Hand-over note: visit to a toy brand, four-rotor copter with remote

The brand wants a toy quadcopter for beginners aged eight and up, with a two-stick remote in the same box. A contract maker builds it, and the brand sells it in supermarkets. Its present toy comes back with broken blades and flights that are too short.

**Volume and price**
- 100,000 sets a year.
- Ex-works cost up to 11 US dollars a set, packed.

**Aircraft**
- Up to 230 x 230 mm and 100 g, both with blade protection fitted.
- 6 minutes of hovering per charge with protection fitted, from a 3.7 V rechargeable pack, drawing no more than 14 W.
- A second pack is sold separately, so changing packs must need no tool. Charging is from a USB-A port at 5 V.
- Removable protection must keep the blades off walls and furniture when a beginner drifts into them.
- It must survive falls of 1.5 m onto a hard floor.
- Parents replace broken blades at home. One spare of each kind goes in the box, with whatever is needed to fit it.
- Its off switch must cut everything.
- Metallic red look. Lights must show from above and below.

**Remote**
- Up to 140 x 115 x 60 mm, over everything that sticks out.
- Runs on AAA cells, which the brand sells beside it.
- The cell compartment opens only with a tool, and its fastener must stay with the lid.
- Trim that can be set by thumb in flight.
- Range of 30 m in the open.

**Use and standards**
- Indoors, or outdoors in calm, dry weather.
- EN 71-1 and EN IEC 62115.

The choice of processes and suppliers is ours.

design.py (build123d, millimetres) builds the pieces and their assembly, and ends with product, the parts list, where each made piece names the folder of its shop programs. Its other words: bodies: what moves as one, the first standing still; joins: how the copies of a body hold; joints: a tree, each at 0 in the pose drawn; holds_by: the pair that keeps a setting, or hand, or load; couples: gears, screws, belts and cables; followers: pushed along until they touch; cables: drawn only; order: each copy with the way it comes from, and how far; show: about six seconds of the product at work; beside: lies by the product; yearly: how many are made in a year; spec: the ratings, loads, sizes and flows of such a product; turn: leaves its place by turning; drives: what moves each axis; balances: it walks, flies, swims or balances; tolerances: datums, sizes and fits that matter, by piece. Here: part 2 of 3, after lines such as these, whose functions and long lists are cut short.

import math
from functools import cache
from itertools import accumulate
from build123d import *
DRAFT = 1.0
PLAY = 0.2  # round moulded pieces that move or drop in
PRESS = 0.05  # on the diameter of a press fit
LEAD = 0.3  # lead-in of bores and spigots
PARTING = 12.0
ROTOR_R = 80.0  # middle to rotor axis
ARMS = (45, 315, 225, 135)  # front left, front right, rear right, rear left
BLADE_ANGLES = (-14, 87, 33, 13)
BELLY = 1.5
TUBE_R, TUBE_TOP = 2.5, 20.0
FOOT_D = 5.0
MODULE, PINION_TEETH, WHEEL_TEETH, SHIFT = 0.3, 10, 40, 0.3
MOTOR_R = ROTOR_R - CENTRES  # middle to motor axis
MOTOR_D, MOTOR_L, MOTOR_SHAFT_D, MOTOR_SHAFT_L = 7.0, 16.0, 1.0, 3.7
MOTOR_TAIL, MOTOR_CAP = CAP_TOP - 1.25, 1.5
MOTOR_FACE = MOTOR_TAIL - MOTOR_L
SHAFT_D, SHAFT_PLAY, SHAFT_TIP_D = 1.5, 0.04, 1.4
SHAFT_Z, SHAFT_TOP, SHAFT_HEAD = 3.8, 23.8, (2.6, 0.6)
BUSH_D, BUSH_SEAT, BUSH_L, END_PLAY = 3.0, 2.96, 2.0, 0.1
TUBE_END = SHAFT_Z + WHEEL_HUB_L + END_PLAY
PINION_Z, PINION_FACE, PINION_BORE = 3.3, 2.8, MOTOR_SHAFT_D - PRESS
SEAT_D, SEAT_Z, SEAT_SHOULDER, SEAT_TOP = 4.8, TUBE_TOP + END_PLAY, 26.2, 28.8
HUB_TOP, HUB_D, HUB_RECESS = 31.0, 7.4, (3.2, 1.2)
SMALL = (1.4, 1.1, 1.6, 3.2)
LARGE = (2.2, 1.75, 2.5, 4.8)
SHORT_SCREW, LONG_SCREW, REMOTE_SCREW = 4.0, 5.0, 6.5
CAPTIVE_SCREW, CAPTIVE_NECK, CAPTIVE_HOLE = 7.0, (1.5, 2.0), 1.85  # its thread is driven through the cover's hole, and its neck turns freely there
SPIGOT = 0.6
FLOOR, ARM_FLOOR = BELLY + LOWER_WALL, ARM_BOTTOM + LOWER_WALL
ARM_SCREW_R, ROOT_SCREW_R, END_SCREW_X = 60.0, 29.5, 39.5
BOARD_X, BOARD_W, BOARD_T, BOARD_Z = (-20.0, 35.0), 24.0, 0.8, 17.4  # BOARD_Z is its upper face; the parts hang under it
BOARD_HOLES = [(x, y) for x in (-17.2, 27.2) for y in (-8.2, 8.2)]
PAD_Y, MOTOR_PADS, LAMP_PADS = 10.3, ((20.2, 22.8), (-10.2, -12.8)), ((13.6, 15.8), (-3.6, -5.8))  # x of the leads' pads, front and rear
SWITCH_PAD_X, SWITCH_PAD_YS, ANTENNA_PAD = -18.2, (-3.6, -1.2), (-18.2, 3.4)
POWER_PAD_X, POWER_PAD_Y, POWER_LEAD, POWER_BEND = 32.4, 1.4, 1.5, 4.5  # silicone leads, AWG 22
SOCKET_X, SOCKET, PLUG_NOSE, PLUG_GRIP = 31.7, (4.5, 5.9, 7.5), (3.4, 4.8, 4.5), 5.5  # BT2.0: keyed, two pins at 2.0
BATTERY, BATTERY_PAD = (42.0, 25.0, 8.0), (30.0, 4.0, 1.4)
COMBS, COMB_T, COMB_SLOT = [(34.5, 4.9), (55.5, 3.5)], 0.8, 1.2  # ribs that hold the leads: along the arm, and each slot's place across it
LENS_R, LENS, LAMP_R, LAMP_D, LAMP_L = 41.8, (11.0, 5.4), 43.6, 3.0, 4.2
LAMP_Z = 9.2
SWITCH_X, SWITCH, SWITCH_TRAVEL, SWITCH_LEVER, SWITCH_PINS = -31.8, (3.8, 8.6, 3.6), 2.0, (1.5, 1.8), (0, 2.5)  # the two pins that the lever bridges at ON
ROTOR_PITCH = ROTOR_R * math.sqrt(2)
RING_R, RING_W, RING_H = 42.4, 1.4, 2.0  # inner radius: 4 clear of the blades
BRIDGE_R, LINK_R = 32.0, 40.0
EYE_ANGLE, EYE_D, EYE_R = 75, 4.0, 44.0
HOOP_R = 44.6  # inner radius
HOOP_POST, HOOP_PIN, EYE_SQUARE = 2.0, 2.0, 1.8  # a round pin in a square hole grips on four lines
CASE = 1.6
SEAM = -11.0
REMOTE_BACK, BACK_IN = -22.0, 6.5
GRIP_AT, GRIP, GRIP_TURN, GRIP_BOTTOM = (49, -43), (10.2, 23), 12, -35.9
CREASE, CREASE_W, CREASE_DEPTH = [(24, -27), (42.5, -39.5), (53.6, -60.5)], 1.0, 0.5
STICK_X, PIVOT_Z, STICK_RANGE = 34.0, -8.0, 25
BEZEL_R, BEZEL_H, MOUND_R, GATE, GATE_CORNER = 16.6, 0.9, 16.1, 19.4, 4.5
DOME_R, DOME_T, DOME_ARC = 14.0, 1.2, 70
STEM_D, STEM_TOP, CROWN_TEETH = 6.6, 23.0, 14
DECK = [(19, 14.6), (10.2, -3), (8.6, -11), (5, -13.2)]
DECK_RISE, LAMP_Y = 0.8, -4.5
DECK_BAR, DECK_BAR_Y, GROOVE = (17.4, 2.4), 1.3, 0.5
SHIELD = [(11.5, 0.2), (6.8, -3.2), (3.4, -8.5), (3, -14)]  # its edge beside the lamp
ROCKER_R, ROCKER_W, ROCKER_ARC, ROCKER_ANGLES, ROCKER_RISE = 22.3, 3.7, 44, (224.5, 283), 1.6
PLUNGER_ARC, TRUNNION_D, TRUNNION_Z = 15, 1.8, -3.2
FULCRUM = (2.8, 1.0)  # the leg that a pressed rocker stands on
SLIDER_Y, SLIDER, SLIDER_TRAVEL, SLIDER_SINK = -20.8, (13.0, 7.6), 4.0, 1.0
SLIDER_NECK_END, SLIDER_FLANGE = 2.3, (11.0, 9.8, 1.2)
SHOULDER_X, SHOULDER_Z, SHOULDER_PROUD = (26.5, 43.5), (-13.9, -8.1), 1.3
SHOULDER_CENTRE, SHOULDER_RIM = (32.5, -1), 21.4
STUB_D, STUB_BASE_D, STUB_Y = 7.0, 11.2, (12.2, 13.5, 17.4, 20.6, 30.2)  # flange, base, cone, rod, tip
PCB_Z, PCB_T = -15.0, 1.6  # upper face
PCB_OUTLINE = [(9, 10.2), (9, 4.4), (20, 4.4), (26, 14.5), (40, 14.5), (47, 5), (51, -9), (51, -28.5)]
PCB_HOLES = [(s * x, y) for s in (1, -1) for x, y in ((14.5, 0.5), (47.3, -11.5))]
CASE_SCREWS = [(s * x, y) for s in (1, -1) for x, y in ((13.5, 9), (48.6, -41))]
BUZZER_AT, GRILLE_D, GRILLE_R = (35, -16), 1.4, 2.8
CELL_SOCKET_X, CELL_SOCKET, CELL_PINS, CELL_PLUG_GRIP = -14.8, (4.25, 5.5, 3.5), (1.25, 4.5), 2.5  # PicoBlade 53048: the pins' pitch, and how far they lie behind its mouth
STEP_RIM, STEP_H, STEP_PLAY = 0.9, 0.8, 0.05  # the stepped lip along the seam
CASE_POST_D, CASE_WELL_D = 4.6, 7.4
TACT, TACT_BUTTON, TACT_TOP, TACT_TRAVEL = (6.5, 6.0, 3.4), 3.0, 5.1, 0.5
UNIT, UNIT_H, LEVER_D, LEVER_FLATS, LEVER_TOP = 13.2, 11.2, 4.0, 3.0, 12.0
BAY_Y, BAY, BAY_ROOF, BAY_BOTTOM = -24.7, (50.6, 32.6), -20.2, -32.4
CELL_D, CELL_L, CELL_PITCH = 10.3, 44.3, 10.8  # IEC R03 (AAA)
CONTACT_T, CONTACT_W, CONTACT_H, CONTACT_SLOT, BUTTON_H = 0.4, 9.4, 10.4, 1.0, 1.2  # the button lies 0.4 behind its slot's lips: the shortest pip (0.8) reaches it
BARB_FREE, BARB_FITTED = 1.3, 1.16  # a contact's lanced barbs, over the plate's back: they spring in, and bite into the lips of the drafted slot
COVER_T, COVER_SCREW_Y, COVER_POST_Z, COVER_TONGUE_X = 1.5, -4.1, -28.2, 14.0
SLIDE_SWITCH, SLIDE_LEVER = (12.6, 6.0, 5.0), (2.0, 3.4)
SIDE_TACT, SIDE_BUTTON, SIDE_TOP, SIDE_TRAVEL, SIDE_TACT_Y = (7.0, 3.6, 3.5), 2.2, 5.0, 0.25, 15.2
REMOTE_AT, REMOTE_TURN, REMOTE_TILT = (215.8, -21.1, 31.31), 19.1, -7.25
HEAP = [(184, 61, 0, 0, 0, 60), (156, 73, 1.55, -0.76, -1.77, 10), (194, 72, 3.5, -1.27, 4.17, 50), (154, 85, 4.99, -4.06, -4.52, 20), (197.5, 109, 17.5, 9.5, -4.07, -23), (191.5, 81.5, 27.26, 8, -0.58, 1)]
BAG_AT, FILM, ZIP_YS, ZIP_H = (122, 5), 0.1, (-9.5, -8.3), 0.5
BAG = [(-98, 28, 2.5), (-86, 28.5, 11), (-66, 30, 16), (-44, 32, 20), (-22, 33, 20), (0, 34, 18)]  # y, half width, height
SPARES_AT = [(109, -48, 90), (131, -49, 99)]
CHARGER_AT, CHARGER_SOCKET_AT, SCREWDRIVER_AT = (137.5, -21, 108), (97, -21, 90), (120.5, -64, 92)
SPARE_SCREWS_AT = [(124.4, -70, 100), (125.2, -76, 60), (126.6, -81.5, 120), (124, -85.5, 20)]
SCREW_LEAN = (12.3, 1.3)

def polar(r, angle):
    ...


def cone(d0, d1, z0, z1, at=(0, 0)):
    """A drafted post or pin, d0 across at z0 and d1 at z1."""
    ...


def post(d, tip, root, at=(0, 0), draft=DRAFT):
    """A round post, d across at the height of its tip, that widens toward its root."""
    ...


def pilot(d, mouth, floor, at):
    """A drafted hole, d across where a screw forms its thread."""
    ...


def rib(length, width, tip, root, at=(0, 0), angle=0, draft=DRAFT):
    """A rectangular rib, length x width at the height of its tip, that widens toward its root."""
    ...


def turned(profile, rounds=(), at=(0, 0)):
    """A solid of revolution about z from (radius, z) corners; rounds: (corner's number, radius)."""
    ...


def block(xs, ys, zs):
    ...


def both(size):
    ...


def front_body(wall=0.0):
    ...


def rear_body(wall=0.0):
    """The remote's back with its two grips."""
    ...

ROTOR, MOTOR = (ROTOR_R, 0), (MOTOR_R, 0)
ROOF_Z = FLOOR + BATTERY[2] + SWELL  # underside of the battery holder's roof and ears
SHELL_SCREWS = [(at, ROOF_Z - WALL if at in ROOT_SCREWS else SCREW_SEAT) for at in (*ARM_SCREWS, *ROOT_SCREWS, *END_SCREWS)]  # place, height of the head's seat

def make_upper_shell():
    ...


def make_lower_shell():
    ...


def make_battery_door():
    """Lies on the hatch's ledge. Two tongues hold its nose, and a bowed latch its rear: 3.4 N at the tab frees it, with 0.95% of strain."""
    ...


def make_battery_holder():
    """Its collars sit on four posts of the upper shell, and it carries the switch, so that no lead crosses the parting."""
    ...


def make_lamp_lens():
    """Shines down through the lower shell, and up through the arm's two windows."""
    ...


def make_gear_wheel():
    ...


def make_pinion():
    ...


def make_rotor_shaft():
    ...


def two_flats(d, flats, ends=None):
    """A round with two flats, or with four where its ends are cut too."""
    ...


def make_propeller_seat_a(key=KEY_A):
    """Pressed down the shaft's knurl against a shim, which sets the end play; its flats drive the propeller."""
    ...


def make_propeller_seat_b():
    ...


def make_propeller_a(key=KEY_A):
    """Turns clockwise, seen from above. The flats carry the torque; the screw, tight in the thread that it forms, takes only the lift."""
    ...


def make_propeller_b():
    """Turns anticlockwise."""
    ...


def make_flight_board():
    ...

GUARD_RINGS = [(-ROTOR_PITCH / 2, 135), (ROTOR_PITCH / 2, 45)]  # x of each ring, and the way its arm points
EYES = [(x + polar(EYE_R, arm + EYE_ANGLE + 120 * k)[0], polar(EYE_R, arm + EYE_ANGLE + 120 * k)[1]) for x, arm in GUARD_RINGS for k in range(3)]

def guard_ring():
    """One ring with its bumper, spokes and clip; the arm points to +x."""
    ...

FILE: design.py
@cache
def make_guard():
    """Two rings, for the two rotors of one side. Sprung 4 apart, its clips go over two pegs that point away from each other."""
    middle = RING_R + RING_W / 2
    with BuildPart() as guard:
        with BuildSketch():
            for radius, side in ((BRIDGE_R, 1), (LINK_R, -1)):  # each runs a little into both rings
                reach = math.sqrt((middle + radius - 1.5) ** 2 - (ROTOR_PITCH / 2) ** 2)
                with Locations((0, side * reach)):
                    Circle(radius + RING_W / 2)
                    Circle(radius - RING_W / 2, mode=Mode.SUBTRACT)
            Polygon((-ROTOR_PITCH / 2, 0), (0, -LINK_R * 1.47), (ROTOR_PITCH / 2, 0), (0, BRIDGE_R * 1.47), align=None, mode=Mode.INTERSECT)
            with Locations(*[(x, 0) for x, _ in GUARD_RINGS]):
                Circle(middle, mode=Mode.SUBTRACT)
            with Locations(*EYES):
                Circle(EYE_D / 2)
        extrude(amount=RING_H)
        ring = guard_ring()
        add([Pos(x, 0) * Rot(0, 0, angle) * ring for x, angle in GUARD_RINGS])
        with BuildSketch():
            with Locations(*EYES):
                RectangleRounded(EYE_SQUARE, EYE_SQUARE, 0.3)
        extrude(amount=RING_H, mode=Mode.SUBTRACT)
    return guard.part


@cache
def make_guard_hoop():
    """An upper rail: its three pins press into the eyes of a guard's ring."""
    eyes = [polar(EYE_R, EYE_ANGLE + 120 * k) for k in range(3)]
    with BuildPart() as hoop:
        with BuildSketch():
            Circle(HOOP_R + RING_W)
            Circle(HOOP_R, mode=Mode.SUBTRACT)
            with Locations(*eyes):
                Circle(EYE_D / 2)
        extrude(amount=RING_H)
        add([post(HOOP_PIN + 0.6, RING_H + HOOP_POST, RING_H, at) for at in eyes])
        add([turned([(0, RING_H + HOOP_POST), (HOOP_PIN / 2, RING_H + HOOP_POST), (HOOP_PIN / 2, 2 * RING_H + HOOP_POST), (0, 2 * RING_H + HOOP_POST)], [(2, LEAD)], at) for at in eyes])
    return hoop.part


# ---------------------------------------------------------------- remote
STICKS = [(-STICK_X, 0), (STICK_X, 0)]
ROCKERS = [(s * STICK_X, angle if s > 0 else 180 - angle) for s in (-1, 1) for angle in ROCKER_ANGLES]  # x of its stick, angle round it
CELL_YS = [BAY_Y + k * CELL_PITCH for k in (-1, 0, 1)]
CELL_Z = BAY_ROOF - 0.15 - CELL_D / 2
COVER_Z = BAY_BOTTOM + COVER_T  # the cover's inner face
RECESS = (SLIDER[0] + SLIDER_TRAVEL + 4 * PLAY, SLIDER[1] + 3 * PLAY)
SLIDER_UNDER, FLANGE_Z = PLAY - SLIDER_SINK, -CASE - PLAY
CASE_SEAT = SEAM - SPIGOT - 2.0


def sector(r, width, arc):
    """A rocker's outline: a piece of a ring about the origin, centred on +x."""
    with BuildSketch() as piece:
        Circle(r + width / 2)
        Circle(r - width / 2, mode=Mode.SUBTRACT)
        Polygon((0, 0), polar(2 * r, -arc / 2), polar(2 * r, arc / 2), align=None, mode=Mode.INTERSECT)
        fillet(piece.vertices(), min(1.0, width / 3))
    return piece.sketch.face()


def at_rockers(*shapes):
    return [Pos(x, 0) * Rot(0, 0, angle) * shape for x, angle in ROCKERS for shape in shapes]


def seam_notches():
    """Openings for the shoulder keys and the antenna stub, half in each shell."""
    keys = [block((s * (SHOULDER_X[0] - PLAY), s * (SHOULDER_X[1] + PLAY)), (13.5, 24), (SHOULDER_Z[0] - PLAY, SHOULDER_Z[1] + PLAY / 2)) for s in (1, -1)]
    return [*keys, Solid.make_cylinder(STUB_BASE_D / 2 + 0.05, 6, Plane((0, STUB_Y[1] - 0.5, SEAM), z_dir=(0, 1, 0)))]


def seam_step(inset, depth):
    """All that lies within the rim by more than inset, from the seam down."""
    return Solid.extrude(front_body(inset).faces().sort_by(Axis.Z)[0], (0, 0, -depth))


def front_openings():
    """Stick gates, rocker windows, the slider's opening and the lamp's hole."""
    with BuildPart() as gates:
        with BuildSketch(Plane.XY.offset(BEZEL_H + 0.1)):
            with Locations(*STICKS):
                RectangleRounded(GATE, GATE, GATE_CORNER)
        extrude(amount=MOUND_R)
    window = Pos(0, 0, -CASE) * Solid.extrude(sector(ROCKER_R, ROCKER_W + 2 * PLAY, ROCKER_ARC + 2.4), (0, 0, 4))
    slot = block((-RECESS[0] / 2, RECESS[0] / 2 - SLIDER_TRAVEL), (SLIDER_Y - RECESS[1] / 2, SLIDER_Y + RECESS[1] / 2), (-CASE, 1))
    return [*gates.solids(), *at_rockers(window), slot, cone(LAMP_D + 0.3, LAMP_D + 0.3, -CASE, 2, (0, LAMP_Y))]


@cache
def make_front_shell():
    deck_outline = [*DECK, *((-x, y) for x, y in DECK[::-1])]
    with BuildPart() as deck:
        with BuildSketch(Plane.XY.offset(-3)) as plan:
            Polygon(*deck_outline[::-1], align=None)
            fillet(plan.vertices(), 1.5)
        extrude(amount=5)
        add(Pos(0, 0, DECK_RISE) * front_body(), mode=Mode.INTERSECT)
        with BuildSketch(Plane.XY.offset(DECK_RISE / 2)):  # sunk field, the facets beside the lamp's shield, and a groove round the bar between them
            Polygon((-13.5, 12), (-9, 3), (9, 3), (13.5, 12), align=None)
            with BuildLine():
                ThreePointArc(*SHIELD[:3])
                Polyline(*SHIELD[2:], (SHIELD[0][0] + 2, SHIELD[3][1]), SHIELD[0])
            facet = make_face(mode=Mode.PRIVATE)
            add([facet, facet.mirror(Plane.YZ)])
            with Locations((0, DECK_BAR_Y)):
                Rectangle(DECK_BAR[0] + 2 * GROOVE, DECK_BAR[1] + 2 * GROOVE)
                RectangleRounded(*DECK_BAR, 0.3, mode=Mode.SUBTRACT)
        extrude(amount=1, mode=Mode.SUBTRACT)
    with BuildPart() as lip:  # enters the rear shell's rim
        add(seam_step(STEP_RIM + STEP_PLAY, STEP_H))
        add([seam_step(CASE - 0.02, STEP_H), block(both(STUB_BASE_D + 1), (0, STUB_Y[-1]), (SEAM, SEAM - STEP_H))], mode=Mode.SUBTRACT)
    with BuildPart() as mound:
        with BuildSketch(Plane.XZ):
            with Locations((0, PIVOT_Z)):
                Circle(MOUND_R)
            Polygon((0, -7), (BEZEL_R + 0.4, -7), (BEZEL_R + 0.1, BEZEL_H - 0.5), (BEZEL_R - 0.4, BEZEL_H), (BEZEL_R - 1.3, BEZEL_H), (BEZEL_R - 1.9, 0.3), (0, 0.3), align=None)
            Polygon((0, -7), (20, -7), (20, 20), (0, 20), align=None, mode=Mode.INTERSECT)
        revolve(axis=Axis.Z)
    with BuildPart() as crease:
        with BuildSketch(Plane.XY.offset(-8)):
            with BuildLine():
                start, middle, end = CREASE
                ThreePointArc(start, middle, end)
                ThreePointArc(end, (middle[0] - CREASE_W * 0.7, middle[1] - CREASE_W * 0.7), start)
            make_face()
        extrude(amount=9)
        add(Pos(0, 0, -CREASE_DEPTH) * front_body(), mode=Mode.SUBTRACT)
    with BuildPart() as fork:  # carries a rocker's trunnions
        for s in (1, -1):
            add(rib(1.4, 5, TRUNNION_Z - 1.2, -CASE + 0.3, (ROCKER_R + s * (ROCKER_W / 2 + PLAY + 0.8), 0)))
        with BuildSketch(Plane.YZ):
            with Locations((0, TRUNNION_Z - 2)):
                SlotCenterToCenter(4, TRUNNION_D + 0.1, rotation=90)
        extrude(amount=2 * ROCKER_R, mode=Mode.SUBTRACT)
    with BuildPart() as shell:
        add(front_body())
        add([deck.part, *(Pos(*at) * mound.part for at in STICKS)])
        add([crease.part, crease.part.mirror(Plane.YZ)], mode=Mode.SUBTRACT)
        add(front_body(CASE), mode=Mode.SUBTRACT)
        with Locations(*[(x, y, PIVOT_Z) for x, y in STICKS]):
            Sphere(MOUND_R - CASE, mode=Mode.SUBTRACT)
        # the slider's recess has a floor where the slider leaves it bare
        add(rib(SLIDER_TRAVEL + CASE, RECESS[1] + 2 * CASE, -SLIDER_SINK - CASE, -CASE + 0.3, ((RECESS[0] - SLIDER_TRAVEL + CASE) / 2, SLIDER_Y), draft=0))
        with BuildSketch(Plane((0, SLIDER_Y, -SLIDER_SINK))):
            Rectangle(*RECESS)
        extrude(amount=2, mode=Mode.SUBTRACT)
        # forks and posts
        add([*at_rockers(fork.part), lip.part])
        for tip, places in ((PCB_Z, PCB_HOLES), (SEAM - SPIGOT, CASE_SCREWS)):
            add([post(CASE_POST_D, tip, -CASE + 0.5, at) for at in places])
            add([pilot(LARGE[1], tip, -CASE, at) for at in places], mode=Mode.SUBTRACT)
        add([*front_openings(), *seam_notches()], mode=Mode.SUBTRACT)
        add(cone(LAMP_D - 0.3, LAMP_D + 2, -0.3, DECK_RISE, (0, LAMP_Y)), mode=Mode.SUBTRACT)
    return shell.part


CONTACTS = [(1, sum(CELL_YS[:2]) / 2, 2), (-1, sum(CELL_YS[1:]) / 2, 2), (-1, CELL_YS[0], 1), (1, CELL_YS[2], 1)]  # end of the bay, y, cells served


def bay():
    """What the cells, their contacts and the cover take out of the rear shell."""
    inner = BAY[0] / 2 - 2 * CONTACT_SLOT
    cuts = [rib(2 * inner, BAY[1], BAY_ROOF, COVER_Z, (0, BAY_Y), draft=0.6), block(both(BAY[0] + 0.4), (BAY_Y - BAY[1] / 2 - 0.2, BAY_Y + BAY[1] / 2 + 0.2), (COVER_Z, BAY_BOTTOM - 1))]
    for end, y, cells in CONTACTS:
        width = CONTACT_W + (cells - 1) * CELL_PITCH
        cuts += [rib(CONTACT_SLOT, width + 0.1, BAY_ROOF, COVER_Z, (end * (BAY[0] - CONTACT_SLOT) / 2, y), draft=0.5), rib(2, width - 2, BAY_ROOF, COVER_Z, (end * (inner + 0.5), y), draft=0.6)]
        if cells == 1:  # its solder tag goes through the roof
            cuts.append(block((end * (BAY[0] / 2 - CONTACT_SLOT), end * BAY[0] / 2), (y - 1.3, y + 1.3), (BAY_ROOF, BAY_ROOF + CASE)))
    return cuts


def tongue_slots():
    return [block((x - 3.2, x + 3.2), (BAY_Y - BAY[1] / 2 - 5, BAY_Y - BAY[1] / 2), (COVER_Z, COVER_Z + 1.8)) for x in both(2 * COVER_TONGUE_X)]


def case_wells():
    return [post(LARGE[3], CASE_SEAT, GRIP_BOTTOM - 1, at, 0.7) for at in CASE_SCREWS]


@cache
def make_rear_shell():
    far = BAY_Y + BAY[1] / 2
    with BuildPart() as wells:
        add([post(CASE_WELL_D, SEAM, GRIP_BOTTOM, at, 0.7) for at in CASE_SCREWS])
        add(rib(10, 1.3, SEAM - 2.5, REMOTE_BACK, (0, STUB_Y[0] - 0.8)))  # backs the antenna stub
        add(rear_body(CASE / 2), mode=Mode.INTERSECT)
    with BuildPart() as shell:
        add(rear_body())
        with BuildSketch(Plane((0, BAY_Y, SEAM - 5))):
            RectangleRounded(BAY[0] + 2 * CASE + 0.8, BAY[1] + 2 * CASE + 0.8, 2.5)
        extrude(amount=BAY_BOTTOM - SEAM + 5, taper=DRAFT)
        add([post(CASE_POST_D, COVER_POST_Z, REMOTE_BACK + 0.5, (0, COVER_SCREW_Y)), rib(2.4, 3, COVER_POST_Z + 0.3, REMOTE_BACK + 0.5, (0, far + 2))])
        add(rear_body(CASE), mode=Mode.SUBTRACT)
        add(seam_step(STEP_RIM, STEP_H + 2 * STEP_PLAY), mode=Mode.SUBTRACT)
        add(rib(BAY[0] + 2 * CASE - 0.6, BAY[1] + 2 * CASE - 0.6, BAY_ROOF + CASE, REMOTE_BACK + 0.5, (0, BAY_Y)))
        add([rib(1.3, 6, PCB_Z - PCB_T, BAY_ROOF + 1, (x, SLIDER_Y - 3)) for x in both(20)])  # under the board
        add(wells.part)
        add([*bay(), *tongue_slots(), *case_wells(), *seam_notches()], mode=Mode.SUBTRACT)
        with Locations((*BUZZER_AT, REMOTE_BACK)):  # sound holes
            with PolarLocations(GRILLE_R, 6):
                Hole(GRILLE_D / 2)
            Hole(GRILLE_D / 2)
        add(rib(7.4, 2 * CASE + 2, COVER_POST_Z, BAY_BOTTOM - 1, (0, far + 0.8)), mode=Mode.SUBTRACT)  # for the cover's tab
        add([cone(LARGE[2], LARGE[2], CASE_SEAT, SEAM, at) for at in CASE_SCREWS] + [cone(CASE_POST_D + 0.1, CASE_POST_D + 0.4, SEAM - SPIGOT, SEAM, at) for at in CASE_SCREWS], mode=Mode.SUBTRACT)
        add(cone(LARGE[1], LARGE[1], COVER_POST_Z, REMOTE_BACK - 0.2, (0, COVER_SCREW_Y)), mode=Mode.SUBTRACT)
    return shell.part


@cache
def make_cell_cover():
    near, far = BAY_Y - BAY[1] / 2, BAY_Y + BAY[1] / 2
    with BuildPart() as cover:
        with BuildSketch(Plane((0, BAY_Y, BAY_BOTTOM))):
            RectangleRounded(*BAY, 0.6)
        extrude(amount=COVER_T)
        with BuildSketch(Plane.XY.offset(COVER_Z)):  # tongues
            with Locations(*[(x, near - 1.3) for x in both(2 * COVER_TONGUE_X)]):
                Rectangle(6, 2.5, align=(Align.CENTER, Align.MIN))
        extrude(amount=1.2)
        add([block(both(7), (far - 0.5, far + 1.4), (BAY_BOTTOM, COVER_Z)), block(both(7), (far, far + 1.4), (COVER_Z, COVER_POST_Z - COVER_T))])
        with BuildSketch(Plane((0, COVER_SCREW_Y, COVER_POST_Z - COVER_T))):  # screw tab
            Circle(3.0)
            Rectangle(7, COVER_SCREW_Y - far, align=(Align.CENTER, Align.MAX))
            Circle(CAPTIVE_HOLE / 2, mode=Mode.SUBTRACT)
        extrude(amount=COVER_T)
    return cover.part


@cache
def make_stick():
    """Origin at its pivot."""
    skirt = DOME_R * math.cos(math.radians(DOME_ARC))
    with BuildPart() as stick:
        with BuildSketch(Plane.XZ):
            Circle(DOME_R)
            Circle(DOME_R - DOME_T, mode=Mode.SUBTRACT)
            Polygon((0, skirt), (20, skirt), (20, 20), (0, 20), align=None, mode=Mode.INTERSECT)
        revolve(axis=Axis.Z)
        add([post(STEM_D - 0.3, STEM_TOP, DOME_R - 1), post(STEM_D - 0.4, LEVER_TOP - 4.5, DOME_R - 1)])
        with BuildSketch(Plane.XY.offset(STEM_TOP)):  # crown for the thumb
            with PolarLocations(STEM_D / 2 - 0.7, CROWN_TEETH):
                Rectangle(0.9, 0.6)
        extrude(amount=0.6)
        add(post(3.4, LEVER_TOP + 1.4, STEM_TOP + 1), mode=Mode.SUBTRACT)
        with BuildSketch(Plane.XY.offset(LEVER_TOP)):
            add(two_flats(LEVER_D - PRESS, LEVER_FLATS - PRESS))
        extrude(amount=-5, mode=Mode.SUBTRACT)
    return stick.part


@cache
def make_trim_rocker():
    """Origin on its stick's axis, in the face."""
    under, switch = TRUNNION_Z - TRUNNION_D / 2, PCB_Z + TACT_TOP
    with BuildPart() as rocker:
        with BuildSketch(Plane.XY.offset(TRUNNION_Z)) as waist:
            add(sector(ROCKER_R, ROCKER_W, ROCKER_ARC))
        extrude(amount=ROCKER_RISE - TRUNNION_Z, taper=DRAFT)
        fillet(rocker.faces().sort_by(Axis.Z)[-1].edges(), 0.5)
        extrude(waist.sketch, amount=under - TRUNNION_Z)
        add([cone(1.6, 1.1, ROCKER_RISE, ROCKER_RISE + 0.25, polar(ROCKER_R, angle)) for angle in both(ROCKER_ARC - 10)])  # a pip marks each end
        add(block((0, 2 * ROCKER_R), both(GROOVE), (ROCKER_RISE - 0.25, ROCKER_RISE)), mode=Mode.SUBTRACT)  # and a groove its middle
        with Locations(Location((ROCKER_R, 0, TRUNNION_Z), (0, 90, 0))):  # trunnions and plungers
            Cylinder(TRUNNION_D / 2 - 0.02, ROCKER_W + 3.6)
        add([turned([(0, switch), (1.2, switch), (1.35, under), (0, under)], [(1, 0.7)], polar(ROCKER_R, s * PLUNGER_ARC)) for s in (1, -1)])
        with BuildSketch(Plane.XY.offset(under)):
            add(sector(ROCKER_R, 1.4, 2 * PLUNGER_ARC - 9))
        extrude(amount=ROCKER_RISE - under - 1.4, taper=DRAFT, mode=Mode.SUBTRACT)
        add(rib(*FULCRUM, PCB_Z + PLAY, ROCKER_RISE - 1, (ROCKER_R - 0.2, 0), draft=0.6))  # lands on the board before a switch clicks, so only one end can go down
    return rocker.part


@cache
def make_power_slider():
    """Origin in the face, over the switch's lever. It goes in from behind, and its flange keeps it under the face."""
    top, foot, lever = SLIDER_UNDER + 1.7, PCB_Z + SLIDE_SWITCH[2] + 0.4, SLIDE_LEVER[0] - PRESS
    reach, wide, thick = SLIDER_FLANGE
    with BuildPart() as slider:
        with BuildSketch(Plane.XY.offset(SLIDER_UNDER)):
            RectangleRounded(*SLIDER, 0.7)
        extrude(amount=top - SLIDER_UNDER)
        with BuildSketch(Plane.XZ):  # ridge for the thumb
            Polygon((-2.4, top), (2.4, top), (1.6, top + 1.1), (-1.6, top + 1.1), align=None)
        extrude(amount=SLIDER[1] / 2, both=True)
        # neck, flange and stem
        add(block((-SLIDER[0] / 2, SLIDER_NECK_END), both(SLIDER[1]), (FLANGE_Z, SLIDER_UNDER)))
        add(block((-reach, SLIDER_NECK_END), both(wide), (FLANGE_Z - thick, FLANGE_Z)))
        add(rib(lever + 2.3, lever + 2.3, foot, FLANGE_Z - thick))
        add([block(both(lever), both(lever), (foot, foot + 3)), rib(lever - 0.4, lever - 0.4, SLIDER_UNDER, foot + 3, draft=0.7)], mode=Mode.SUBTRACT)
        add(rib(2.6, SLIDER[1] - 2.8, SLIDER_UNDER, FLANGE_Z - thick, (-3.7, 0)), mode=Mode.SUBTRACT)
    return slider.part


@cache
def make_right_shoulder_key():
    (x0, x1), (low, high), inner = SHOULDER_X, SHOULDER_Z, SHOULDER_RIM - CASE - 0.5

    def band(r0, r1, more):
        with BuildSketch() as strip:
            with Locations(SHOULDER_CENTRE):
                Circle(r1)
                Circle(r0, mode=Mode.SUBTRACT)
            with Locations(((x0 + x1) / 2, 20)):
                Rectangle(x1 - x0 + 2 * more, 30, mode=Mode.INTERSECT)
        return strip.sketch

    with BuildPart() as key:
        with BuildSketch(Plane.XY.offset(SEAM)) as plan:
            add(band(inner - 0.5, SHOULDER_RIM + SHOULDER_PROUD, 0))
            add(band(inner - 1.2, inner, 1.4))  # flange and stem
            with Locations((STICK_X, SIDE_TACT_Y)):
                Rectangle(2.4, 2.4, align=(Align.CENTER, Align.MIN))
        extrude(amount=high - SEAM)
        extrude(plan.sketch, amount=low - SEAM)
        with BuildSketch(Plane.XY.offset(low)):
            add(band(inner + 0.2, SHOULDER_RIM + SHOULDER_PROUD - 1.3, -1.3))
        extrude(amount=high - low - 1.3, taper=DRAFT, mode=Mode.SUBTRACT)
    return key.part


@cache
def make_left_shoulder_key():
    with BuildPart() as key:
        add(mirror(make_right_shoulder_key(), Plane.YZ, mode=Mode.PRIVATE))
    return key.part


@cache
def make_antenna_stub():
    """Along z, which is the remote's y."""
    flange, base, taper, rod, tip = STUB_Y
    r, big = STUB_D / 2, STUB_BASE_D / 2
    with BuildPart() as stub:
        add(turned([(0, flange), (big + 0.7, flange), (big + 0.7, base), (big, base), (big - 0.1, taper), (r + 0.2, rod), (r - 0.1, tip), (0, tip)], [(6, r - 0.6)]))
        add(turned([(0, flange), (big - 1.2, flange), (big - 1.4, taper - 0.4), (r - 1.1, rod - 0.4), (r - 1.4, tip - 1.3), (0, tip - 1.3)], [(4, r - 1.8)]), mode=Mode.SUBTRACT)
    return stub.part


@cache
def make_remote_board():
    with BuildPart() as board:
        with BuildSketch() as outline:
            Polygon(*[*PCB_OUTLINE, *((-x, y) for x, y in PCB_OUTLINE[::-1])][::-1], align=None)
            fillet(outline.vertices(), 1)
            with Locations(*PCB_HOLES):
                Circle(LARGE[2] / 2, mode=Mode.SUBTRACT)
        extrude(amount=PCB_T)
    return board.part


# ---------------------------------------------------------------- bought parts
UP = (Align.CENTER, Align.CENTER, Align.MIN)


@cache
def make_screw(d, length, neck=None):
    """Pan-head screw for plastics, with a cross recess; a captive one has a neck (diameter, length)."""
    head, high = 0.95 * d, 0.83 * d
    shank = [(d / 2, -neck[1]), (neck[0] / 2, -neck[1]), (neck[0] / 2, 0)] if neck else [(d / 2, 0)]
    with BuildPart() as screw:
        add(turned([(0, -length), (0.1 * d, -length), (d / 2, 0.8 * d - length), *shank, (head, 0), (head, 0.58 * high), (0.65 * d, high), (0, high)]))
        with Locations((0, 0, high)):
            Box(d, 0.25 * d, high, mode=Mode.SUBTRACT)
            Box(0.25 * d, d, high, mode=Mode.SUBTRACT)
    return screw.part


@cache
def make_motor():
    """Coreless motor; z = 0 is its face, and the shaft points down."""
    r = MOTOR_D / 2
    with BuildPart() as motor:
        add(turned([(0, -0.3), (1.1, -0.3), (1.1, 0), (r, 0), (r, MOTOR_L - MOTOR_CAP), (r - 0.15, MOTOR_L - MOTOR_CAP), (r - 0.15, MOTOR_L), (0, MOTOR_L)], [(3, 0.4)]))
        add([cone(MOTOR_SHAFT_D + 0.04, MOTOR_SHAFT_D + 0.04, -1, MOTOR_L - MOTOR_CAP + 0.1), cone(MOTOR_D - 1.2, MOTOR_D - 1.2, 1.9, MOTOR_L - 2.9)], mode=Mode.SUBTRACT)
    return motor.part


@cache
def make_motor_rotor():
    with BuildPart() as rotor:
        add([cone(MOTOR_SHAFT_D, MOTOR_SHAFT_D, -MOTOR_SHAFT_L, MOTOR_L - MOTOR_CAP), cone(MOTOR_D - 1.5, MOTOR_D - 1.5, 2, MOTOR_L - 3)])
    return rotor.part


@cache
def make_bush():
    with BuildPart() as bush:
        Cylinder(BUSH_D / 2, BUSH_L, align=UP)
        chamfer(bush.edges().filter_by(GeomType.CIRCLE), 0.15)
        Hole(SHAFT_D / 2)
    return bush.part


def make_foot():
    with BuildPart() as foot:
        add(cone(FOOT_D, 0.84 * FOOT_D, 0, -BELLY))
    return foot.part


def make_lamp(legs=0.0):
    """A 3 mm LED with its tip on z = 0, and the spacer that carries it."""
    with BuildPart() as lamp:
        add(turned([(0, 0), (LAMP_D / 2, 0), (LAMP_D / 2, LAMP_L), (0, LAMP_L)], [(1, LAMP_D / 2 - 0.15)]))
        if legs:
            add(cone(4, 4, LAMP_L, LAMP_L + legs))
    return lamp.part


def make_battery():
    with BuildPart() as battery:
        Box(*BATTERY, align=UP)
        fillet(battery.edges(), 1.5)
    return battery.part


def make_battery_pad():
    with BuildPart() as pad:
        Box(*BATTERY_PAD, align=(Align.CENTER, Align.CENTER, Align.MAX))
    return pad.part


def plug_mouth():
    """What the battery's plug needs of a socket, from its mouth on z = 0 upward: the pocket and its keyway."""
    return [block(both(PLUG_NOSE[0]), both(PLUG_NOSE[1]), (0, PLUG_NOSE[2])), block((1, 3), both(1.4), (0, PLUG_NOSE[2] - 1))]


def make_battery_socket():
    """BT2.0 on the board's leads: z = 0 is its mouth, which looks down."""
    with BuildPart() as socket:
        Box(*SOCKET, align=UP)
        add(plug_mouth(), mode=Mode.SUBTRACT)
    return socket.part


def make_battery_plug():
    with BuildPart() as plug:
        Box(*SOCKET[:2], PLUG_GRIP, align=(Align.CENTER, Align.CENTER, Align.MAX))
        with Locations(*[(x, 0, -z) for x in both(SOCKET[0]) for z in (1.2, 2.7, 4.2)]):  # grooves for the fingers
            Box(0.8, SOCKET[1], 0.7, mode=Mode.SUBTRACT)
        add([block(both(PLUG_NOSE[0] + 0.04), both(PLUG_NOSE[1] + 0.04), (0, PLUG_NOSE[2])), block((1, 2.2), both(1.2), (0, PLUG_NOSE[2] - 1.1))])
    return plug.part


def make_cell_socket():
    """On the remote's board, with its mouth on y = 0, toward -y. The pocket and its keyway lie off centre."""
    wide, deep, high = CELL_SOCKET
    with BuildPart() as socket:
        add(block(both(wide), (0, deep), (0, high)))
        add([block(both(wide - 1), (0, 3), (0.5, high - 0.9)), block(both(1.2), (0, 3), (0.5, high))], mode=Mode.SUBTRACT)
    return socket.part


def make_cell_plug():
    wide, _, high = CELL_SOCKET
    with BuildPart() as plug:
        add([block(both(wide - 0.96), (0, 3), (0.48, high - 0.88)), block(both(1), (0, 2.8), (1, high - 0.3)), block(both(wide), (-CELL_PLUG_GRIP, 0), (0.2, high - 0.2))])
    return plug.part


def make_slide_switch(size, lever, travel):
    """Its lever stands up and slides along x."""
    with BuildPart() as switch:
        Box(*size, align=UP)
        add([block(both(lever + travel), both(lever + 0.1), (size[2] - 1, size[2])), block(both(lever + travel + 1.6), both(lever + 1.1), (size[2] - 2.1, size[2] - 0.5))], mode=Mode.SUBTRACT)
    return switch.part


def make_switch_lever(size, lever, high):
    with BuildPart() as knob:
        add([block(both(lever), both(lever), (size[2] - 1, size[2] + high)), block(both(lever + 1.4), both(lever + 1), (size[2] - 2.05, size[2] - 0.55))])
    return knob.part


@cache
def make_tact_switch(size, button, travel):
    """A tactile switch, pressed from +z."""
    with BuildPart() as switch:
        Box(*size, align=UP)
        add([cone(button + 0.1, button + 0.1, size[2] - 1, size[2]), cone(button + 0.7, button + 0.7, size[2] - 1.3 - travel, size[2] - 0.5)], mode=Mode.SUBTRACT)
    return switch.part


@cache
def make_tact_button(size, button, top):
    with BuildPart() as knob:
        add([cone(button, button, size[2] - 1, top), cone(button + 0.6, button + 0.6, size[2] - 1.3, size[2] - 0.5)])
    return knob.part


def pivot_pin(d, length, about):
    return Solid.make_cylinder(d / 2, length, Plane(about * (-length / 2), z_dir=about))


@cache
def make_stick_unit():
    """Frame with its two potentiometers; origin at the pivot."""
    foot, top, pot = PCB_Z - PIVOT_Z, PCB_Z - PIVOT_Z + UNIT_H, UNIT / 2 + 3.2
    with BuildPart() as unit:
        add([block(both(UNIT), both(UNIT), (foot, top)), block(both(9.6), (-pot, 0), (foot, top)), block((-pot, 0), both(9.6), (foot, top))])
        add([block(both(UNIT - 1.6), both(UNIT - 1.6), (foot + 2, top)), pivot_pin(2.1, UNIT + 0.1, Vector(1, 0, 0))], mode=Mode.SUBTRACT)
    return unit.part


@cache
def make_stick_yoke():
    with BuildPart() as yoke:
        add([block(both(UNIT - 1.7), both(7), both(3.4)), pivot_pin(2, UNIT, Vector(1, 0, 0))])
        add([block(both(8), both(LEVER_D + 0.1), both(4)), pivot_pin(1.7, 8, Vector(0, 1, 0))], mode=Mode.SUBTRACT)
    return yoke.part


@cache
def make_stick_lever():
    with BuildPart() as lever:
        add([cone(LEVER_D, LEVER_D, -2.4, LEVER_TOP - 5.5), pivot_pin(1.6, 7, Vector(0, 1, 0))])
        with BuildSketch(Plane.XY.offset(LEVER_TOP)):
            add(two_flats(LEVER_D, LEVER_FLATS))
        extrude(amount=-5.5)
    return lever.part


def make_cell():
    r = CELL_D / 2
    with BuildPart() as cell:
        add(turned([(0, 0), (r - 0.4, 0), (r, 0.5), (r, CELL_L - 1.7), (r - 0.4, CELL_L - 1.2), (1.85, CELL_L - 1.2), (1.85, CELL_L), (0, CELL_L)]))
    return cell.part


def make_contact(poles):
    """A plate on z = 0 with a button for "+" or a conical spring for "-"; a single one has a solder tag toward +y."""
    width, spring = CONTACT_W + (len(poles) - 1) * CELL_PITCH, BAY[0] - 2 * CONTACT_T - BUTTON_H - CELL_L
    with BuildPart() as contact:
        add(block(both(width), both(CONTACT_H), (0, CONTACT_T)))
        add([block((s * width / 2, s * (width / 2 - 0.8)), both(3), (0, BARB_FITTED)) for s in (1, -1)])  # barbs
        for k, pole in enumerate(poles):
            at = ((k - (len(poles) - 1) / 2) * CELL_PITCH, 0)
            if pole == "+":
                add(cone(5, 4, CONTACT_T, CONTACT_T + BUTTON_H, at))
            else:
                add(turned([(3.0, CONTACT_T), (3.5, CONTACT_T), (2.2, CONTACT_T + spring), (1.7, CONTACT_T + spring)], at=at))
        if len(poles) == 1:
            add(block(both(2.2), (0, CONTACT_H / 2 + CASE + 1.5), (0, CONTACT_T)))
    return contact.part


def make_charger():
    """The grip of the charging lead, on its edge; the plug points to +x."""
    with BuildPart() as grip:
        Box(26, 8, 16, align=(Align.MAX, Align.CENTER, Align.MIN))
        fillet(grip.edges(), 1.5)
        with Locations(*[Location((-27.5 - 2.5 * k, 0, 8), (0, 90, 0)) for k in range(4)]):
            Cylinder(3, 1.5)
        with Locations(Location((-30, 0, 8), (0, 90, 0))):
            Cylinder(2.2, 12)
    return grip.part


def make_usb_plug():
    with BuildPart() as plug:  # USB-A
        add(block((0, 12), both(4.5), (2, 14)))
        add(block((2, 12), (-1.9, 0.2), (2.4, 13.6)), mode=Mode.SUBTRACT)
        add([block((4.8, 6.8), (0, -3), (z - 1.25, z + 1.25)) for z in (5, 11)], mode=Mode.SUBTRACT)  # windows for the port's springs
    return plug.part


def make_charger_socket():
    with BuildPart() as socket:  # BT2.0: takes the battery's plug one way only
        Box(8, 6.6, 5, align=(Align.MIN, Align.CENTER, Align.MIN))
        fillet(socket.edges(), 0.5)
        along = Pos(0, 0, 2.5) * Rot(0, -90, 0)
        add([along * cone(3, 3, 0, 8), *(along * cone(5 - 0.4 * k, 4.8 - 0.4 * k, 2 * k, 2 * k + 1.3) for k in range(4))])  # ribbed sleeve
        add([Pos(8, 0) * along * cut for cut in plug_mouth()], mode=Mode.SUBTRACT)
    return socket.part


def make_screwdriver():
    with BuildPart() as driver:
        with BuildSketch(Plane.YZ):
            with Locations((0, 2.5)):
                RegularPolygon(2.5 / math.cos(math.pi / 6), 6)
        extrude(amount=19)
        add(Pos(0, 0, 2.5) * Rot(0, -90, 0) * turned([(0, 0), (0.8, 0), (0.8, 20), (0.2, 22), (0, 22)]))
    return driver.part


def make_bag():
    """Origin under the middle of its mouth."""
    def pouch(film):
        wires = []
        for y, half, high in BAG:
            w, h, y = half - film, high - film, y + film
            edge = [Vector(x, y, z) for x, z in ((w, film), (w, h), (w, 1.07 * h), (0, 1.07 * h), (-w, 1.07 * h), (-w, h), (-w, film))]
            wires.append(Wire([Edge.make_bezier(*edge), Edge.make_line(edge[-1], edge[0])]))
        return Solid.make_loft(wires)

    with BuildPart() as bag:
        add(pouch(0))
        add(pouch(-ZIP_H) & block(both(3 * BAG[-1][1]), ZIP_YS, (ZIP_H, 2 * BAG[-1][2])))
        add(pouch(FILM), mode=Mode.SUBTRACT)
    return bag.part


# ---------------------------------------------------------------- places
ARM = [Rot(0, 0, angle) for angle in ARMS]
ROTOR_AT = [arm * Pos(*ROTOR) for arm in ARM]
MOTOR_AT = [arm * Pos(*MOTOR) for arm in ARM]
BLADES_AT = [Pos(*polar(ROTOR_R, angle)) * Rot(0, 0, turn) for angle, turn in zip(ARMS, BLADE_ANGLES)]
OVER = Rot(180, 0, 0)
SWITCH_AT = Pos(SWITCH_X, 0, FLOOR + SWITCH[2]) * Rot(0, 0, 90) * OVER
SMALL_SWITCH = (SWITCH[1], SWITCH[0], SWITCH[2])
SOCKET_AT = Pos(SOCKET_X, (SOCKET[2] - PLUG_GRIP) / 2, FLOOR + SOCKET[1] / 2) * Rot(90, 0, 0)  # the pair lies across the door
REMOTE = Pos(*REMOTE_AT) * Rot(0, 0, REMOTE_TURN) * Rot(REMOTE_TILT, 0, 0)
ROCKER_AT = [REMOTE * Pos(x, 0) * Rot(0, 0, angle) for x, angle in ROCKERS]

TRIM_KEYS = [(x + polar(ROCKER_R, turn)[0], polar(ROCKER_R, turn)[1], turn) for x, angle in ROCKERS for turn in (angle - PLUNGER_ARC, angle + PLUNGER_ARC)]
TRIM_AT = [REMOTE * Pos(x, y, PCB_Z) * Rot(0, 0, turn) for x, y, turn in TRIM_KEYS]
CELL_SOCKET_AT = REMOTE * Pos(CELL_SOCKET_X, PCB_OUTLINE[-1][1], PCB_Z)
SIDE_AT = [REMOTE * Pos(x, SIDE_TACT_Y - SIDE_TOP, PCB_Z + SIDE_TACT[1] / 2) * Rot(-90, 0, 0) for x, _ in STICKS]
UNIT_AT = [REMOTE * Pos(x, y, PIVOT_Z) * Rot(0, 0, 90 * (x < 0)) for x, y in STICKS]
SLIDER_AT = REMOTE * Pos(-SLIDER_TRAVEL / 2, SLIDER_Y)
CELL_START = BAY[0] / 2 - CONTACT_T - BUTTON_H - CELL_L
CELL_AT = [REMOTE * Pos(s * CELL_START, y, CELL_Z) * Rot(0, s * 90, 0) for s, y in zip((1, -1, 1), CELL_YS)]
CONTACT_AT = [REMOTE * Plane((end * BAY[0] / 2, y, BAY_ROOF - CONTACT_H / 2), x_dir=(0, 1 if cells == 2 else -end, 0), z_dir=(-end, 0, 0)).location for end, y, cells in CONTACTS]
HEAP_AT = [Pos(x, y, z) * Rot(a, b, 0) * Rot(0, 0, turn) for x, y, z, a, b, turn in HEAP]
lying = lambda x, y, turn: Pos(x, y, FILM) * Rot(0, 0, turn)

if __name__ == "__main__":
    short_screw, long_screw, remote_screw = make_screw(SMALL[0], SHORT_SCREW), make_screw(SMALL[0], LONG_SCREW), make_screw(LARGE[0], REMOTE_SCREW)
    foot, lamp, cell, bridge = make_foot(), make_lamp(), make_cell(), make_contact("+-")
    assembly = Compound(children=[
        Pos() * make_upper_shell(),  # Upper shell-1
        Pos() * make_lower_shell(),  # Lower shell-1
        Pos() * make_battery_holder(),  # Battery holder-1
        Pos() * make_battery_door(),  # Battery door-1
        Pos(0, 0, FLOOR) * make_battery(),  # Battery-1
        Pos(0, 0, ROOF_Z) * make_battery_pad(),  # Battery pad-1
        Pos(0, 0, BOARD_Z) * OVER * make_flight_board(),  # Flight board-1
        SOCKET_AT * make_battery_socket(),  # Battery socket-1
        SOCKET_AT * make_battery_plug(),  # Battery plug-1
        SWITCH_AT * make_slide_switch(SMALL_SWITCH, SWITCH_LEVER[0], SWITCH_TRAVEL),  # Aircraft switch-1
        SWITCH_AT * Pos(-SWITCH_TRAVEL / 2, 0) * make_switch_lever(SMALL_SWITCH, *SWITCH_LEVER),  # Aircraft switch lever-1
        *[arm * make_lamp_lens() for arm in ARM],  # Lamp lens
        *[arm * Pos(LAMP_R, 0, LAMP_Z) * lamp for arm in ARM],  # Arm lamp
        *[at * Pos(0, 0, BELLY) * foot for at in ROTOR_AT],  # Foot
        *[at * Pos(0, 0, MOTOR_FACE) * make_motor() for at in MOTOR_AT[0::2]],  # Motor A
        *[at * Pos(0, 0, MOTOR_FACE) * make_motor() for at in MOTOR_AT[1::2]],  # Motor B
        *[at * Pos(0, 0, MOTOR_FACE) * make_motor_rotor() for at in MOTOR_AT],  # Motor rotor
        *[at * Pos(0, 0, PINION_Z) * make_pinion() for at in MOTOR_AT],  # Pinion
        *[at * Pos(0, 0, z) * make_bush() for z in (TUBE_END, TUBE_TOP - BUSH_L) for at in ROTOR_AT],  # Bush
        *[at * Pos(0, 0, SHAFT_Z) * make_rotor_shaft() for at in ROTOR_AT],  # Rotor shaft
        *[at * Pos(0, 0, SHAFT_Z) * Rot(0, 0, 180 / WHEEL_TEETH) * make_gear_wheel() for at in ROTOR_AT],  # Gear wheel
        *[at * Pos(0, 0, SEAT_Z) * make_propeller_seat_a() for at in BLADES_AT[0::2]],  # Propeller seat A
        *[at * Pos(0, 0, SEAT_Z) * make_propeller_seat_b() for at in BLADES_AT[1::2]],  # Propeller seat B
        *[at * Pos(0, 0, HUB_TOP) * make_propeller_a() for at in BLADES_AT[0::2]],  # Propeller A
        *[at * Pos(0, 0, HUB_TOP) * make_propeller_b() for at in BLADES_AT[1::2]],  # Propeller B
        *[at * Pos(0, 0, HUB_TOP - HUB_RECESS[1]) * short_screw for at in BLADES_AT],  # Propeller screw
        *[Pos(*at, BOARD_Z - BOARD_T) * OVER * short_screw for at in BOARD_HOLES],  # Board screw
        *[Pos(*at, seat) * OVER * long_screw for at, seat in SHELL_SCREWS],  # Shell screw
        REMOTE * make_front_shell(),  # Front shell-1
        REMOTE * make_rear_shell(),  # Rear shell-1
        REMOTE * make_cell_cover(),  # Cell cover-1
        REMOTE * Pos(0, 0, SEAM) * Rot(-90, 0, 0) * make_antenna_stub(),  # Antenna stub-1
        REMOTE * Pos(0, 0, PCB_Z - PCB_T) * make_remote_board(),  # Remote board-1
        *[at * make_stick_unit() for at in UNIT_AT],  # Stick unit
        *[at * make_stick_yoke() for at in UNIT_AT],  # Stick yoke
        *[at * make_stick_lever() for at in UNIT_AT],  # Stick lever
        *[at * make_stick() for at in UNIT_AT],  # Stick
        *[at * make_trim_rocker() for at in ROCKER_AT],  # Trim rocker
        *[at * make_tact_switch(TACT, TACT_BUTTON, TACT_TRAVEL) for at in TRIM_AT],  # Trim switch
        *[at * make_tact_button(TACT, TACT_BUTTON, TACT_TOP) for at in TRIM_AT],  # Trim button
        REMOTE * make_left_shoulder_key(),  # Left shoulder key-1
        REMOTE * make_right_shoulder_key(),  # Right shoulder key-1
        *[at * make_tact_switch(SIDE_TACT, SIDE_BUTTON, SIDE_TRAVEL) for at in SIDE_AT],  # Shoulder switch
        *[at * make_tact_button(SIDE_TACT, SIDE_BUTTON, SIDE_TOP) for at in SIDE_AT],  # Shoulder button
        REMOTE * Pos(0, SLIDER_Y, PCB_Z) * make_slide_switch(SLIDE_SWITCH, SLIDE_LEVER[0], SLIDER_TRAVEL),  # Remote switch-1
        SLIDER_AT * Pos(0, 0, PCB_Z) * make_switch_lever(SLIDE_SWITCH, *SLIDE_LEVER),  # Remote switch lever-1
        SLIDER_AT * make_power_slider(),  # Power slider-1
        REMOTE * Pos(0, LAMP_Y, DECK_RISE) * OVER * make_lamp(DECK_RISE - LAMP_L - PCB_Z),  # Pilot lamp-1
        *[at * bridge for at in CONTACT_AT[:2]],  # Cell bridge
        CONTACT_AT[2] * make_contact("-"),  # Minus contact-1
        CONTACT_AT[3] * make_contact("+"),  # Plus contact-1
        CELL_SOCKET_AT * make_cell_socket(),  # Cell socket-1
        CELL_SOCKET_AT * make_cell_plug(),  # Cell plug-1
        *[at * cell for at in CELL_AT],  # Cell
        *[REMOTE * Pos(*at, PCB_Z - PCB_T) * OVER * remote_screw for at in PCB_HOLES],  # Remote board screw
        *[REMOTE * Pos(*at, CASE_SEAT) * OVER * remote_screw for at in CASE_SCREWS],  # Case screw
        REMOTE * Pos(0, COVER_SCREW_Y, COVER_POST_Z - COVER_T) * OVER * make_screw(LARGE[0], CAPTIVE_SCREW, CAPTIVE_NECK),  # Cover screw-1
        *[at * Rot(0, 180, 0) * make_guard() for at in HEAP_AT[4:]],  # Guard
        *[at * make_guard_hoop() for at in HEAP_AT[:4]],  # Guard hoop
        Pos(*BAG_AT) * make_bag(),  # Bag-1
        lying(*SPARES_AT[0]) * OVER * make_propeller_a(),  # Propeller A-3
        lying(*SPARES_AT[1]) * OVER * make_propeller_b(),  # Propeller B-3
        lying(*CHARGER_AT) * make_charger(),  # Charger-1
        lying(*CHARGER_AT) * make_usb_plug(),  # USB plug-1
        lying(*CHARGER_SOCKET_AT) * make_charger_socket(),  # Charger socket-1
        lying(*SCREWDRIVER_AT) * make_screwdriver(),  # Screwdriver-1
        *[lying(*at) * Pos(0, 0, SCREW_LEAN[1]) * Rot(0, 90 - SCREW_LEAN[0], 0) * short_screw for at in SPARE_SCREWS_AT],  # Spare screw
    ])

# ---------------------------------------------------------------- product
ABOVE, BELOW = [0, 0, 1], [0, 0, -1]
RED, WHITE, BLACK, GREY = "#b00c24 paint", "#f0f0f5 plastic", "#17181d plastic", "#5d6268 plastic"
ROTOR_NAMES = ["front left", "front right", "rear right", "rear left"]
SIDES = ["left", "right"]
STICK_AXES = [("yaw stick", "throttle stick"), ("pitch stick", "roll stick")]  # of the yoke and of the lever in it
MOTORS, PROPELLERS, SEATS = ([f"{piece} {'AB'[k % 2]}-{k // 2 + 1}" for k in range(4)] for piece in ("Motor", "Propeller", "Propeller seat"))
RATIO = WHEEL_TEETH / PINION_TEETH
# Reckoned for a winding of 0.5 ohm: at 3.7 V and 1.5 A a propeller lifts 33 g, and four lift 1.8 times the aircraft (72 g), or 1.6 times with guards and hoops.
MOTOR_RPM, MOTOR_RATED, MOTOR_PEAK, GEAR_YIELD = 56000, 0.00067, 0.0014, 0.9  # N m at 1.5 A, and at the 3 A that the controller allows while it speeds up
ROCKER_RANGE = round(math.degrees(TACT_TRAVEL / polar(ROCKER_R, PLUNGER_ARC)[1]), 1)
MOTOR_NAME = "coreless motor 716, 19000 rpm per volt, 3.7 V 1.5 A 5.5 W, knurled 1 mm shaft, side leads whose colours give its direction"
STICK_UNIT = "two-axis stick unit with 10k potentiometers and centring springs"
TACT_NAME, SIDE_NAME = "tactile switch 6.5 x 6 x 5.1 with 0.5 mm travel, 2 N, 12 V 50 mA", "side-push tactile switch 7 x 3.6 x 5, 3.5 N, 12 V 50 mA"
SMALL_SWITCH_NAME, SWITCH_NAME = "slide switch SS-12D00 with detents, 50 V 0.5 A", "slide switch with detents, 4 mm travel, 50 V 0.5 A"
CHARGER_NAME = "USB charging lead, 5 V in, 4.2 V 0.5 A out"


def point(place, x=0, y=0, z=0):
    return list((place * Pos(x, y, z)).position)


def way(place, x, y, z):
    return list((Vector(point(place, x, y, z)) - place.position).normalized())


def copies(piece, count, first=1):
    return [f"{piece}-{k}" for k in range(first, first + count)]


def made(name, material, finish):
    return {name: {"folder": name.lower().replace(" ", "_"), "material": material, "finish": finish}}


def bought(name, material, finish, grams):
    return {"bought": name, "material": material, "finish": finish, "grams": grams}


def held(band, *places):
    """Round features, each named by a point on its axis or skin, that keep within this band."""
    return [{"at": list(at), "size": list(band)} for at in places]


def put(names, come, travel=30):
    return {"put": [names] if isinstance(names, str) else names, "from": come, "travel": travel}


def aside(name, first, *steps):
    return {"group": name, "steps": [{"put": [first] if isinstance(first, str) else first}, *steps]}


def spun(*turns):
    """The rotors' angles after so many turns each; neighbours turn against each other."""
    return {f"{name} rotor": 360 * count * (1 if k % 2 else -1) for k, (name, count) in enumerate(zip(ROTOR_NAMES, turns))}


def lead(d, colour, place, *route):
    """A wire through (x, y, z, dx, dy, dz) rows."""
    return {"d": d, "finish": f"{colour} plastic", "through": [["frame", point(place, *row[:3]), way(place, *row[3:])] for row in route]}


def bend(start, ahead, toward, r, angle):
    """Rows of a wire that leaves start along ahead and turns by angle, on a radius r."""
    start, ahead, toward = Vector(*start), Vector(*ahead), Vector(*toward).normalized()
    turns = [polar(1, a) for a in range(0, angle + 1, 45)]
    return [(*(start + ahead * (r * sin) + toward * (r - r * cos)), *(ahead * cos + toward * sin)) for cos, sin in turns]


def arm_leads(k):
    """Two motor leads and two lamp leads, from the board's pads out along arm k, through the slots of its combs."""
    sx, sy = (math.copysign(1, v) for v in polar(1, ARMS[k]))
    middle, under, level, leads = sx * sy, BOARD_Z - BOARD_T, PARTING + 1.6, []  # middle: the side of the arm that faces the body's waist
    pad = lambda x: point(ARM[k].inverse(), x, sy * PAD_Y, under)
    (inner, inner_slot), (outer, outer_slot) = COMBS
    for n, (x, colour) in enumerate(zip(MOTOR_PADS[sx < 0], (("red", "blue"), ("white", "black"))[k % 2])):
        (s0, t0, _), duct = pad(x), middle * (0.4 - 0.8 * n)
        t1, t2 = (-middle * (slot - 0.3 + 0.6 * n) for slot in (inner_slot, outer_slot))
        leads.append(lead(0.6, colour, ARM[k], (s0, t0, under, 0, 0, -1), (s0 + 3, 0.85 * t0, level + 0.3, 1, -0.05 * t0, 0), (ROOT_SCREW_R, t1, level, 1, 0, 0), (inner, t1, level, 1, 0, 0), (LAMP_R, t1 + middle * 0.4, level, 1, 0, 0),
                          (outer, t2, level, 1, 0, 0), (ARM_SCREW_R, t2 + middle * 0.6, level, 1, 0.2 * middle, 0), (MOTOR_R - 6.8, duct, 13, 1, 0, 0), (MOTOR_R - 4.2, duct, 15.6, 0, 0, 1), (MOTOR_R - MOTOR_D / 2, duct, MOTOR_TAIL - 0.8, 0.3, 0, 1)))
    for n, (x, colour) in enumerate(zip(LAMP_PADS[sx < 0], ("yellow", "black"))):
        t, (s0, t0, _), s1 = middle * (inner_slot + 0.3 - 0.6 * n), pad(x), LAMP_R + 0.6 - 1.2 * n
        leads.append(lead(0.5, colour, ARM[k], (s0, t0, under, 0, 0, -1), (s0 + 2.4, t0, 14.6, 1, 0, 0), (ROOT_SCREW_R - 2, t, level + 0.4, 1, 0, -0.1), (inner, t, level, 1, 0, 0), (s1 - 3, t - middle * 0.5, 14.4, 1, -0.2 * middle, 0.2),
                          (s1 - 0.3, middle * 2.0, 15.4, 0.3, -middle, 0), (s1, 0, LAMP_Z + LAMP_L, 0, 0, -1)))
    return leads


def power_leads(pole, colour):
    """The pack's lead to its plug, and the socket's lead to the board: 50 long, so that plug and socket come 30 out of the hatch."""
    r, end, z = POWER_BEND, (SOCKET[2] + PLUG_GRIP) / 2, FLOOR + SOCKET[1] / 2 + pole
    pack = [(BATTERY[0] / 2, end + r, z, 1, 0, 0), *bend((SOCKET_X - r, end + r, z), (1, 0, 0), (0, -1, 0), r, 90)]
    first = bend((SOCKET_X, -end, z), (0, -1, 0), (-8.3, 0, 3.5), r, 180)
    x, level, y = first[-1][0], ROOF_Z - POWER_LEAD + pole * POWER_LEAD / 2, POWER_PAD_Y + r
    second = bend((x, y, first[-1][2]), (0, 1, 0), (POWER_PAD_X - x, 0, level - first[-1][2]), r, 180)
    up = bend((POWER_PAD_X, pole * POWER_PAD_Y + r, level), (0, -1, 0), (0, 0, 1), r, 90)
    return [lead(POWER_LEAD, colour, Pos(), *pack), lead(POWER_LEAD, colour, Pos(), *first, *second[:-1], *up, (POWER_PAD_X, pole * POWER_PAD_Y, BOARD_Z - BOARD_T, 0, 0, 1))]


def switch_lead(pin, pad, level):
    """A loop over the holder's tail, so that both ends are soldered with the holder lying beside the board."""
    r, under = 2.0, BOARD_Z - BOARD_T
    return lead(0.6, "red", Pos(), (SWITCH_X, pin, FLOOR + SWITCH[2], 0, 0, 1), *bend((SWITCH_X, pin, level - r), (0, 0, 1), (0, 1, 0), r, 90), *bend((SWITCH_X, 7, level), (0, 1, 0), (1, 0, 0), r, 180),
                *bend((SWITCH_X + 2 * r, -7, level), (0, -1, 0), (1, 0, 0), r, 180), (SWITCH_PAD_X - 3, pad, level - 0.3, 1, 0, 0), (SWITCH_PAD_X, pad, under, 0, 0, 1))


def cell_lead(pole, colour):
    """From a contact's tag round the grip on its side to the plug: 75 long, so that the shells lie side by side while it is plugged in."""
    tag, x, y, z = pole * (BAY[0] / 2 - CONTACT_T / 2), CELL_SOCKET_X + pole * CELL_PINS[0] / 2, PCB_OUTLINE[-1][1] - CELL_PLUG_GRIP, PCB_Z + CELL_SOCKET[2] / 2
    slant = math.sqrt(0.5)
    if pole > 0:
        loop = [(28.5, -19, TAG_Z - 0.4, 0, -1, 0), *bend((35, -33, TAG_Z + 0.6), (0, -1, 0), (-1, 0, 0.1), 4, 90), (20, -37, z - 1, -1, 0, 0.1)]
    else:
        loop = [(-34, -37, TAG_Z + 0.6, -1, -0.5, 0), (-41.5, -46, TAG_Z + 1, -0.7, -1, 0), *bend((-45.5, -50.5, TAG_Z + 1.2), (-slant, -slant, 0), (1, -1, 0.2), 3.5, 180)]
    return lead(0.9, colour, REMOTE, (tag, CELL_YS[pole + 1], TAG_Z, pole, 0, 0), *loop, *bend((x + pole * 4, y - 6, z), (-pole, 0, 0), (0, 1, 0), 4, 90), (x, y, z, 0, 1, 0))


FACE, REAR = way(REMOTE, 0, 0, 1), way(REMOTE, 0, 0, -1)
IN_BAG = ["Propeller A-3", "Propeller B-3", "Charger-1", "Charger socket-1", "Screwdriver-1", *copies("Spare screw", 4)]
HEAPED = {"Guard hoop-4": ["Guard hoop-2", "Guard hoop-3"], "Guard-2": ["Guard-1"]}
RESTS = [*([name, "Bag-1", "rests"] for name in IN_BAG), *([upper, lower, "rests"] for upper, lowers in HEAPED.items() for lower in lowers)]
TAG_Z = BAY_ROOF + CASE + 1.0

product = {
    "name": "Toy quadcopter with remote",
    "yearly": 100000,
    "balances": True,
    "pieces": {
        **made("Upper shell", "ABS", RED), **made("Lower shell", "ABS", RED), **made("Battery door", "ABS", "#b00c24 plastic"), **made("Battery holder", "ABS", BLACK),
        **made("Lamp lens", "PC", "clear"), **made("Propeller A", "PP", WHITE), **made("Propeller B", "PP", WHITE), **made("Propeller seat A", "acetal (POM)", WHITE), **made("Propeller seat B", "acetal (POM)", BLACK),
        **made("Gear wheel", "acetal (POM)", WHITE), **made("Pinion", "PA6", "#e8e0c8 plastic"), **made("Rotor shaft", "bolt steel 23MnB4", "nickel"),
        **made("Flight board", "FR4", "green"), **made("Guard", "PP", WHITE), **made("Guard hoop", "PP", WHITE),
        **made("Front shell", "ABS", BLACK), **made("Rear shell", "ABS", BLACK), **made("Cell cover", "ABS", BLACK), **made("Antenna stub", "ABS", "#3a3d44 plastic"),
        **made("Stick", "ABS", GREY), **made("Trim rocker", "ABS", GREY), **made("Power slider", "ABS", GREY),
        **made("Left shoulder key", "ABS", "#3a3d44 plastic"), **made("Right shoulder key", "ABS", "#3a3d44 plastic"), **made("Remote board", "FR4", "green"),
        "Motor A": bought(MOTOR_NAME, "steel DC01", "nickel", 2.3), "Motor B": bought(MOTOR_NAME, "steel DC01", "nickel", 2.3), "Motor rotor": bought(MOTOR_NAME, "copper", "copper", 0.5),
        "Bush": bought("oil-filled sintered bronze bush 1.5 x 3 x 2", "sintered bronze", "bronze", 0.07),
        "Battery": bought("lithium-polymer battery 802540, 3.7 V 500 mAh 25C, 50C in bursts, with protection board (trips at 15 A) and thermistor", "aluminium 3003-H14", "#c4c7cc plastic", 14),
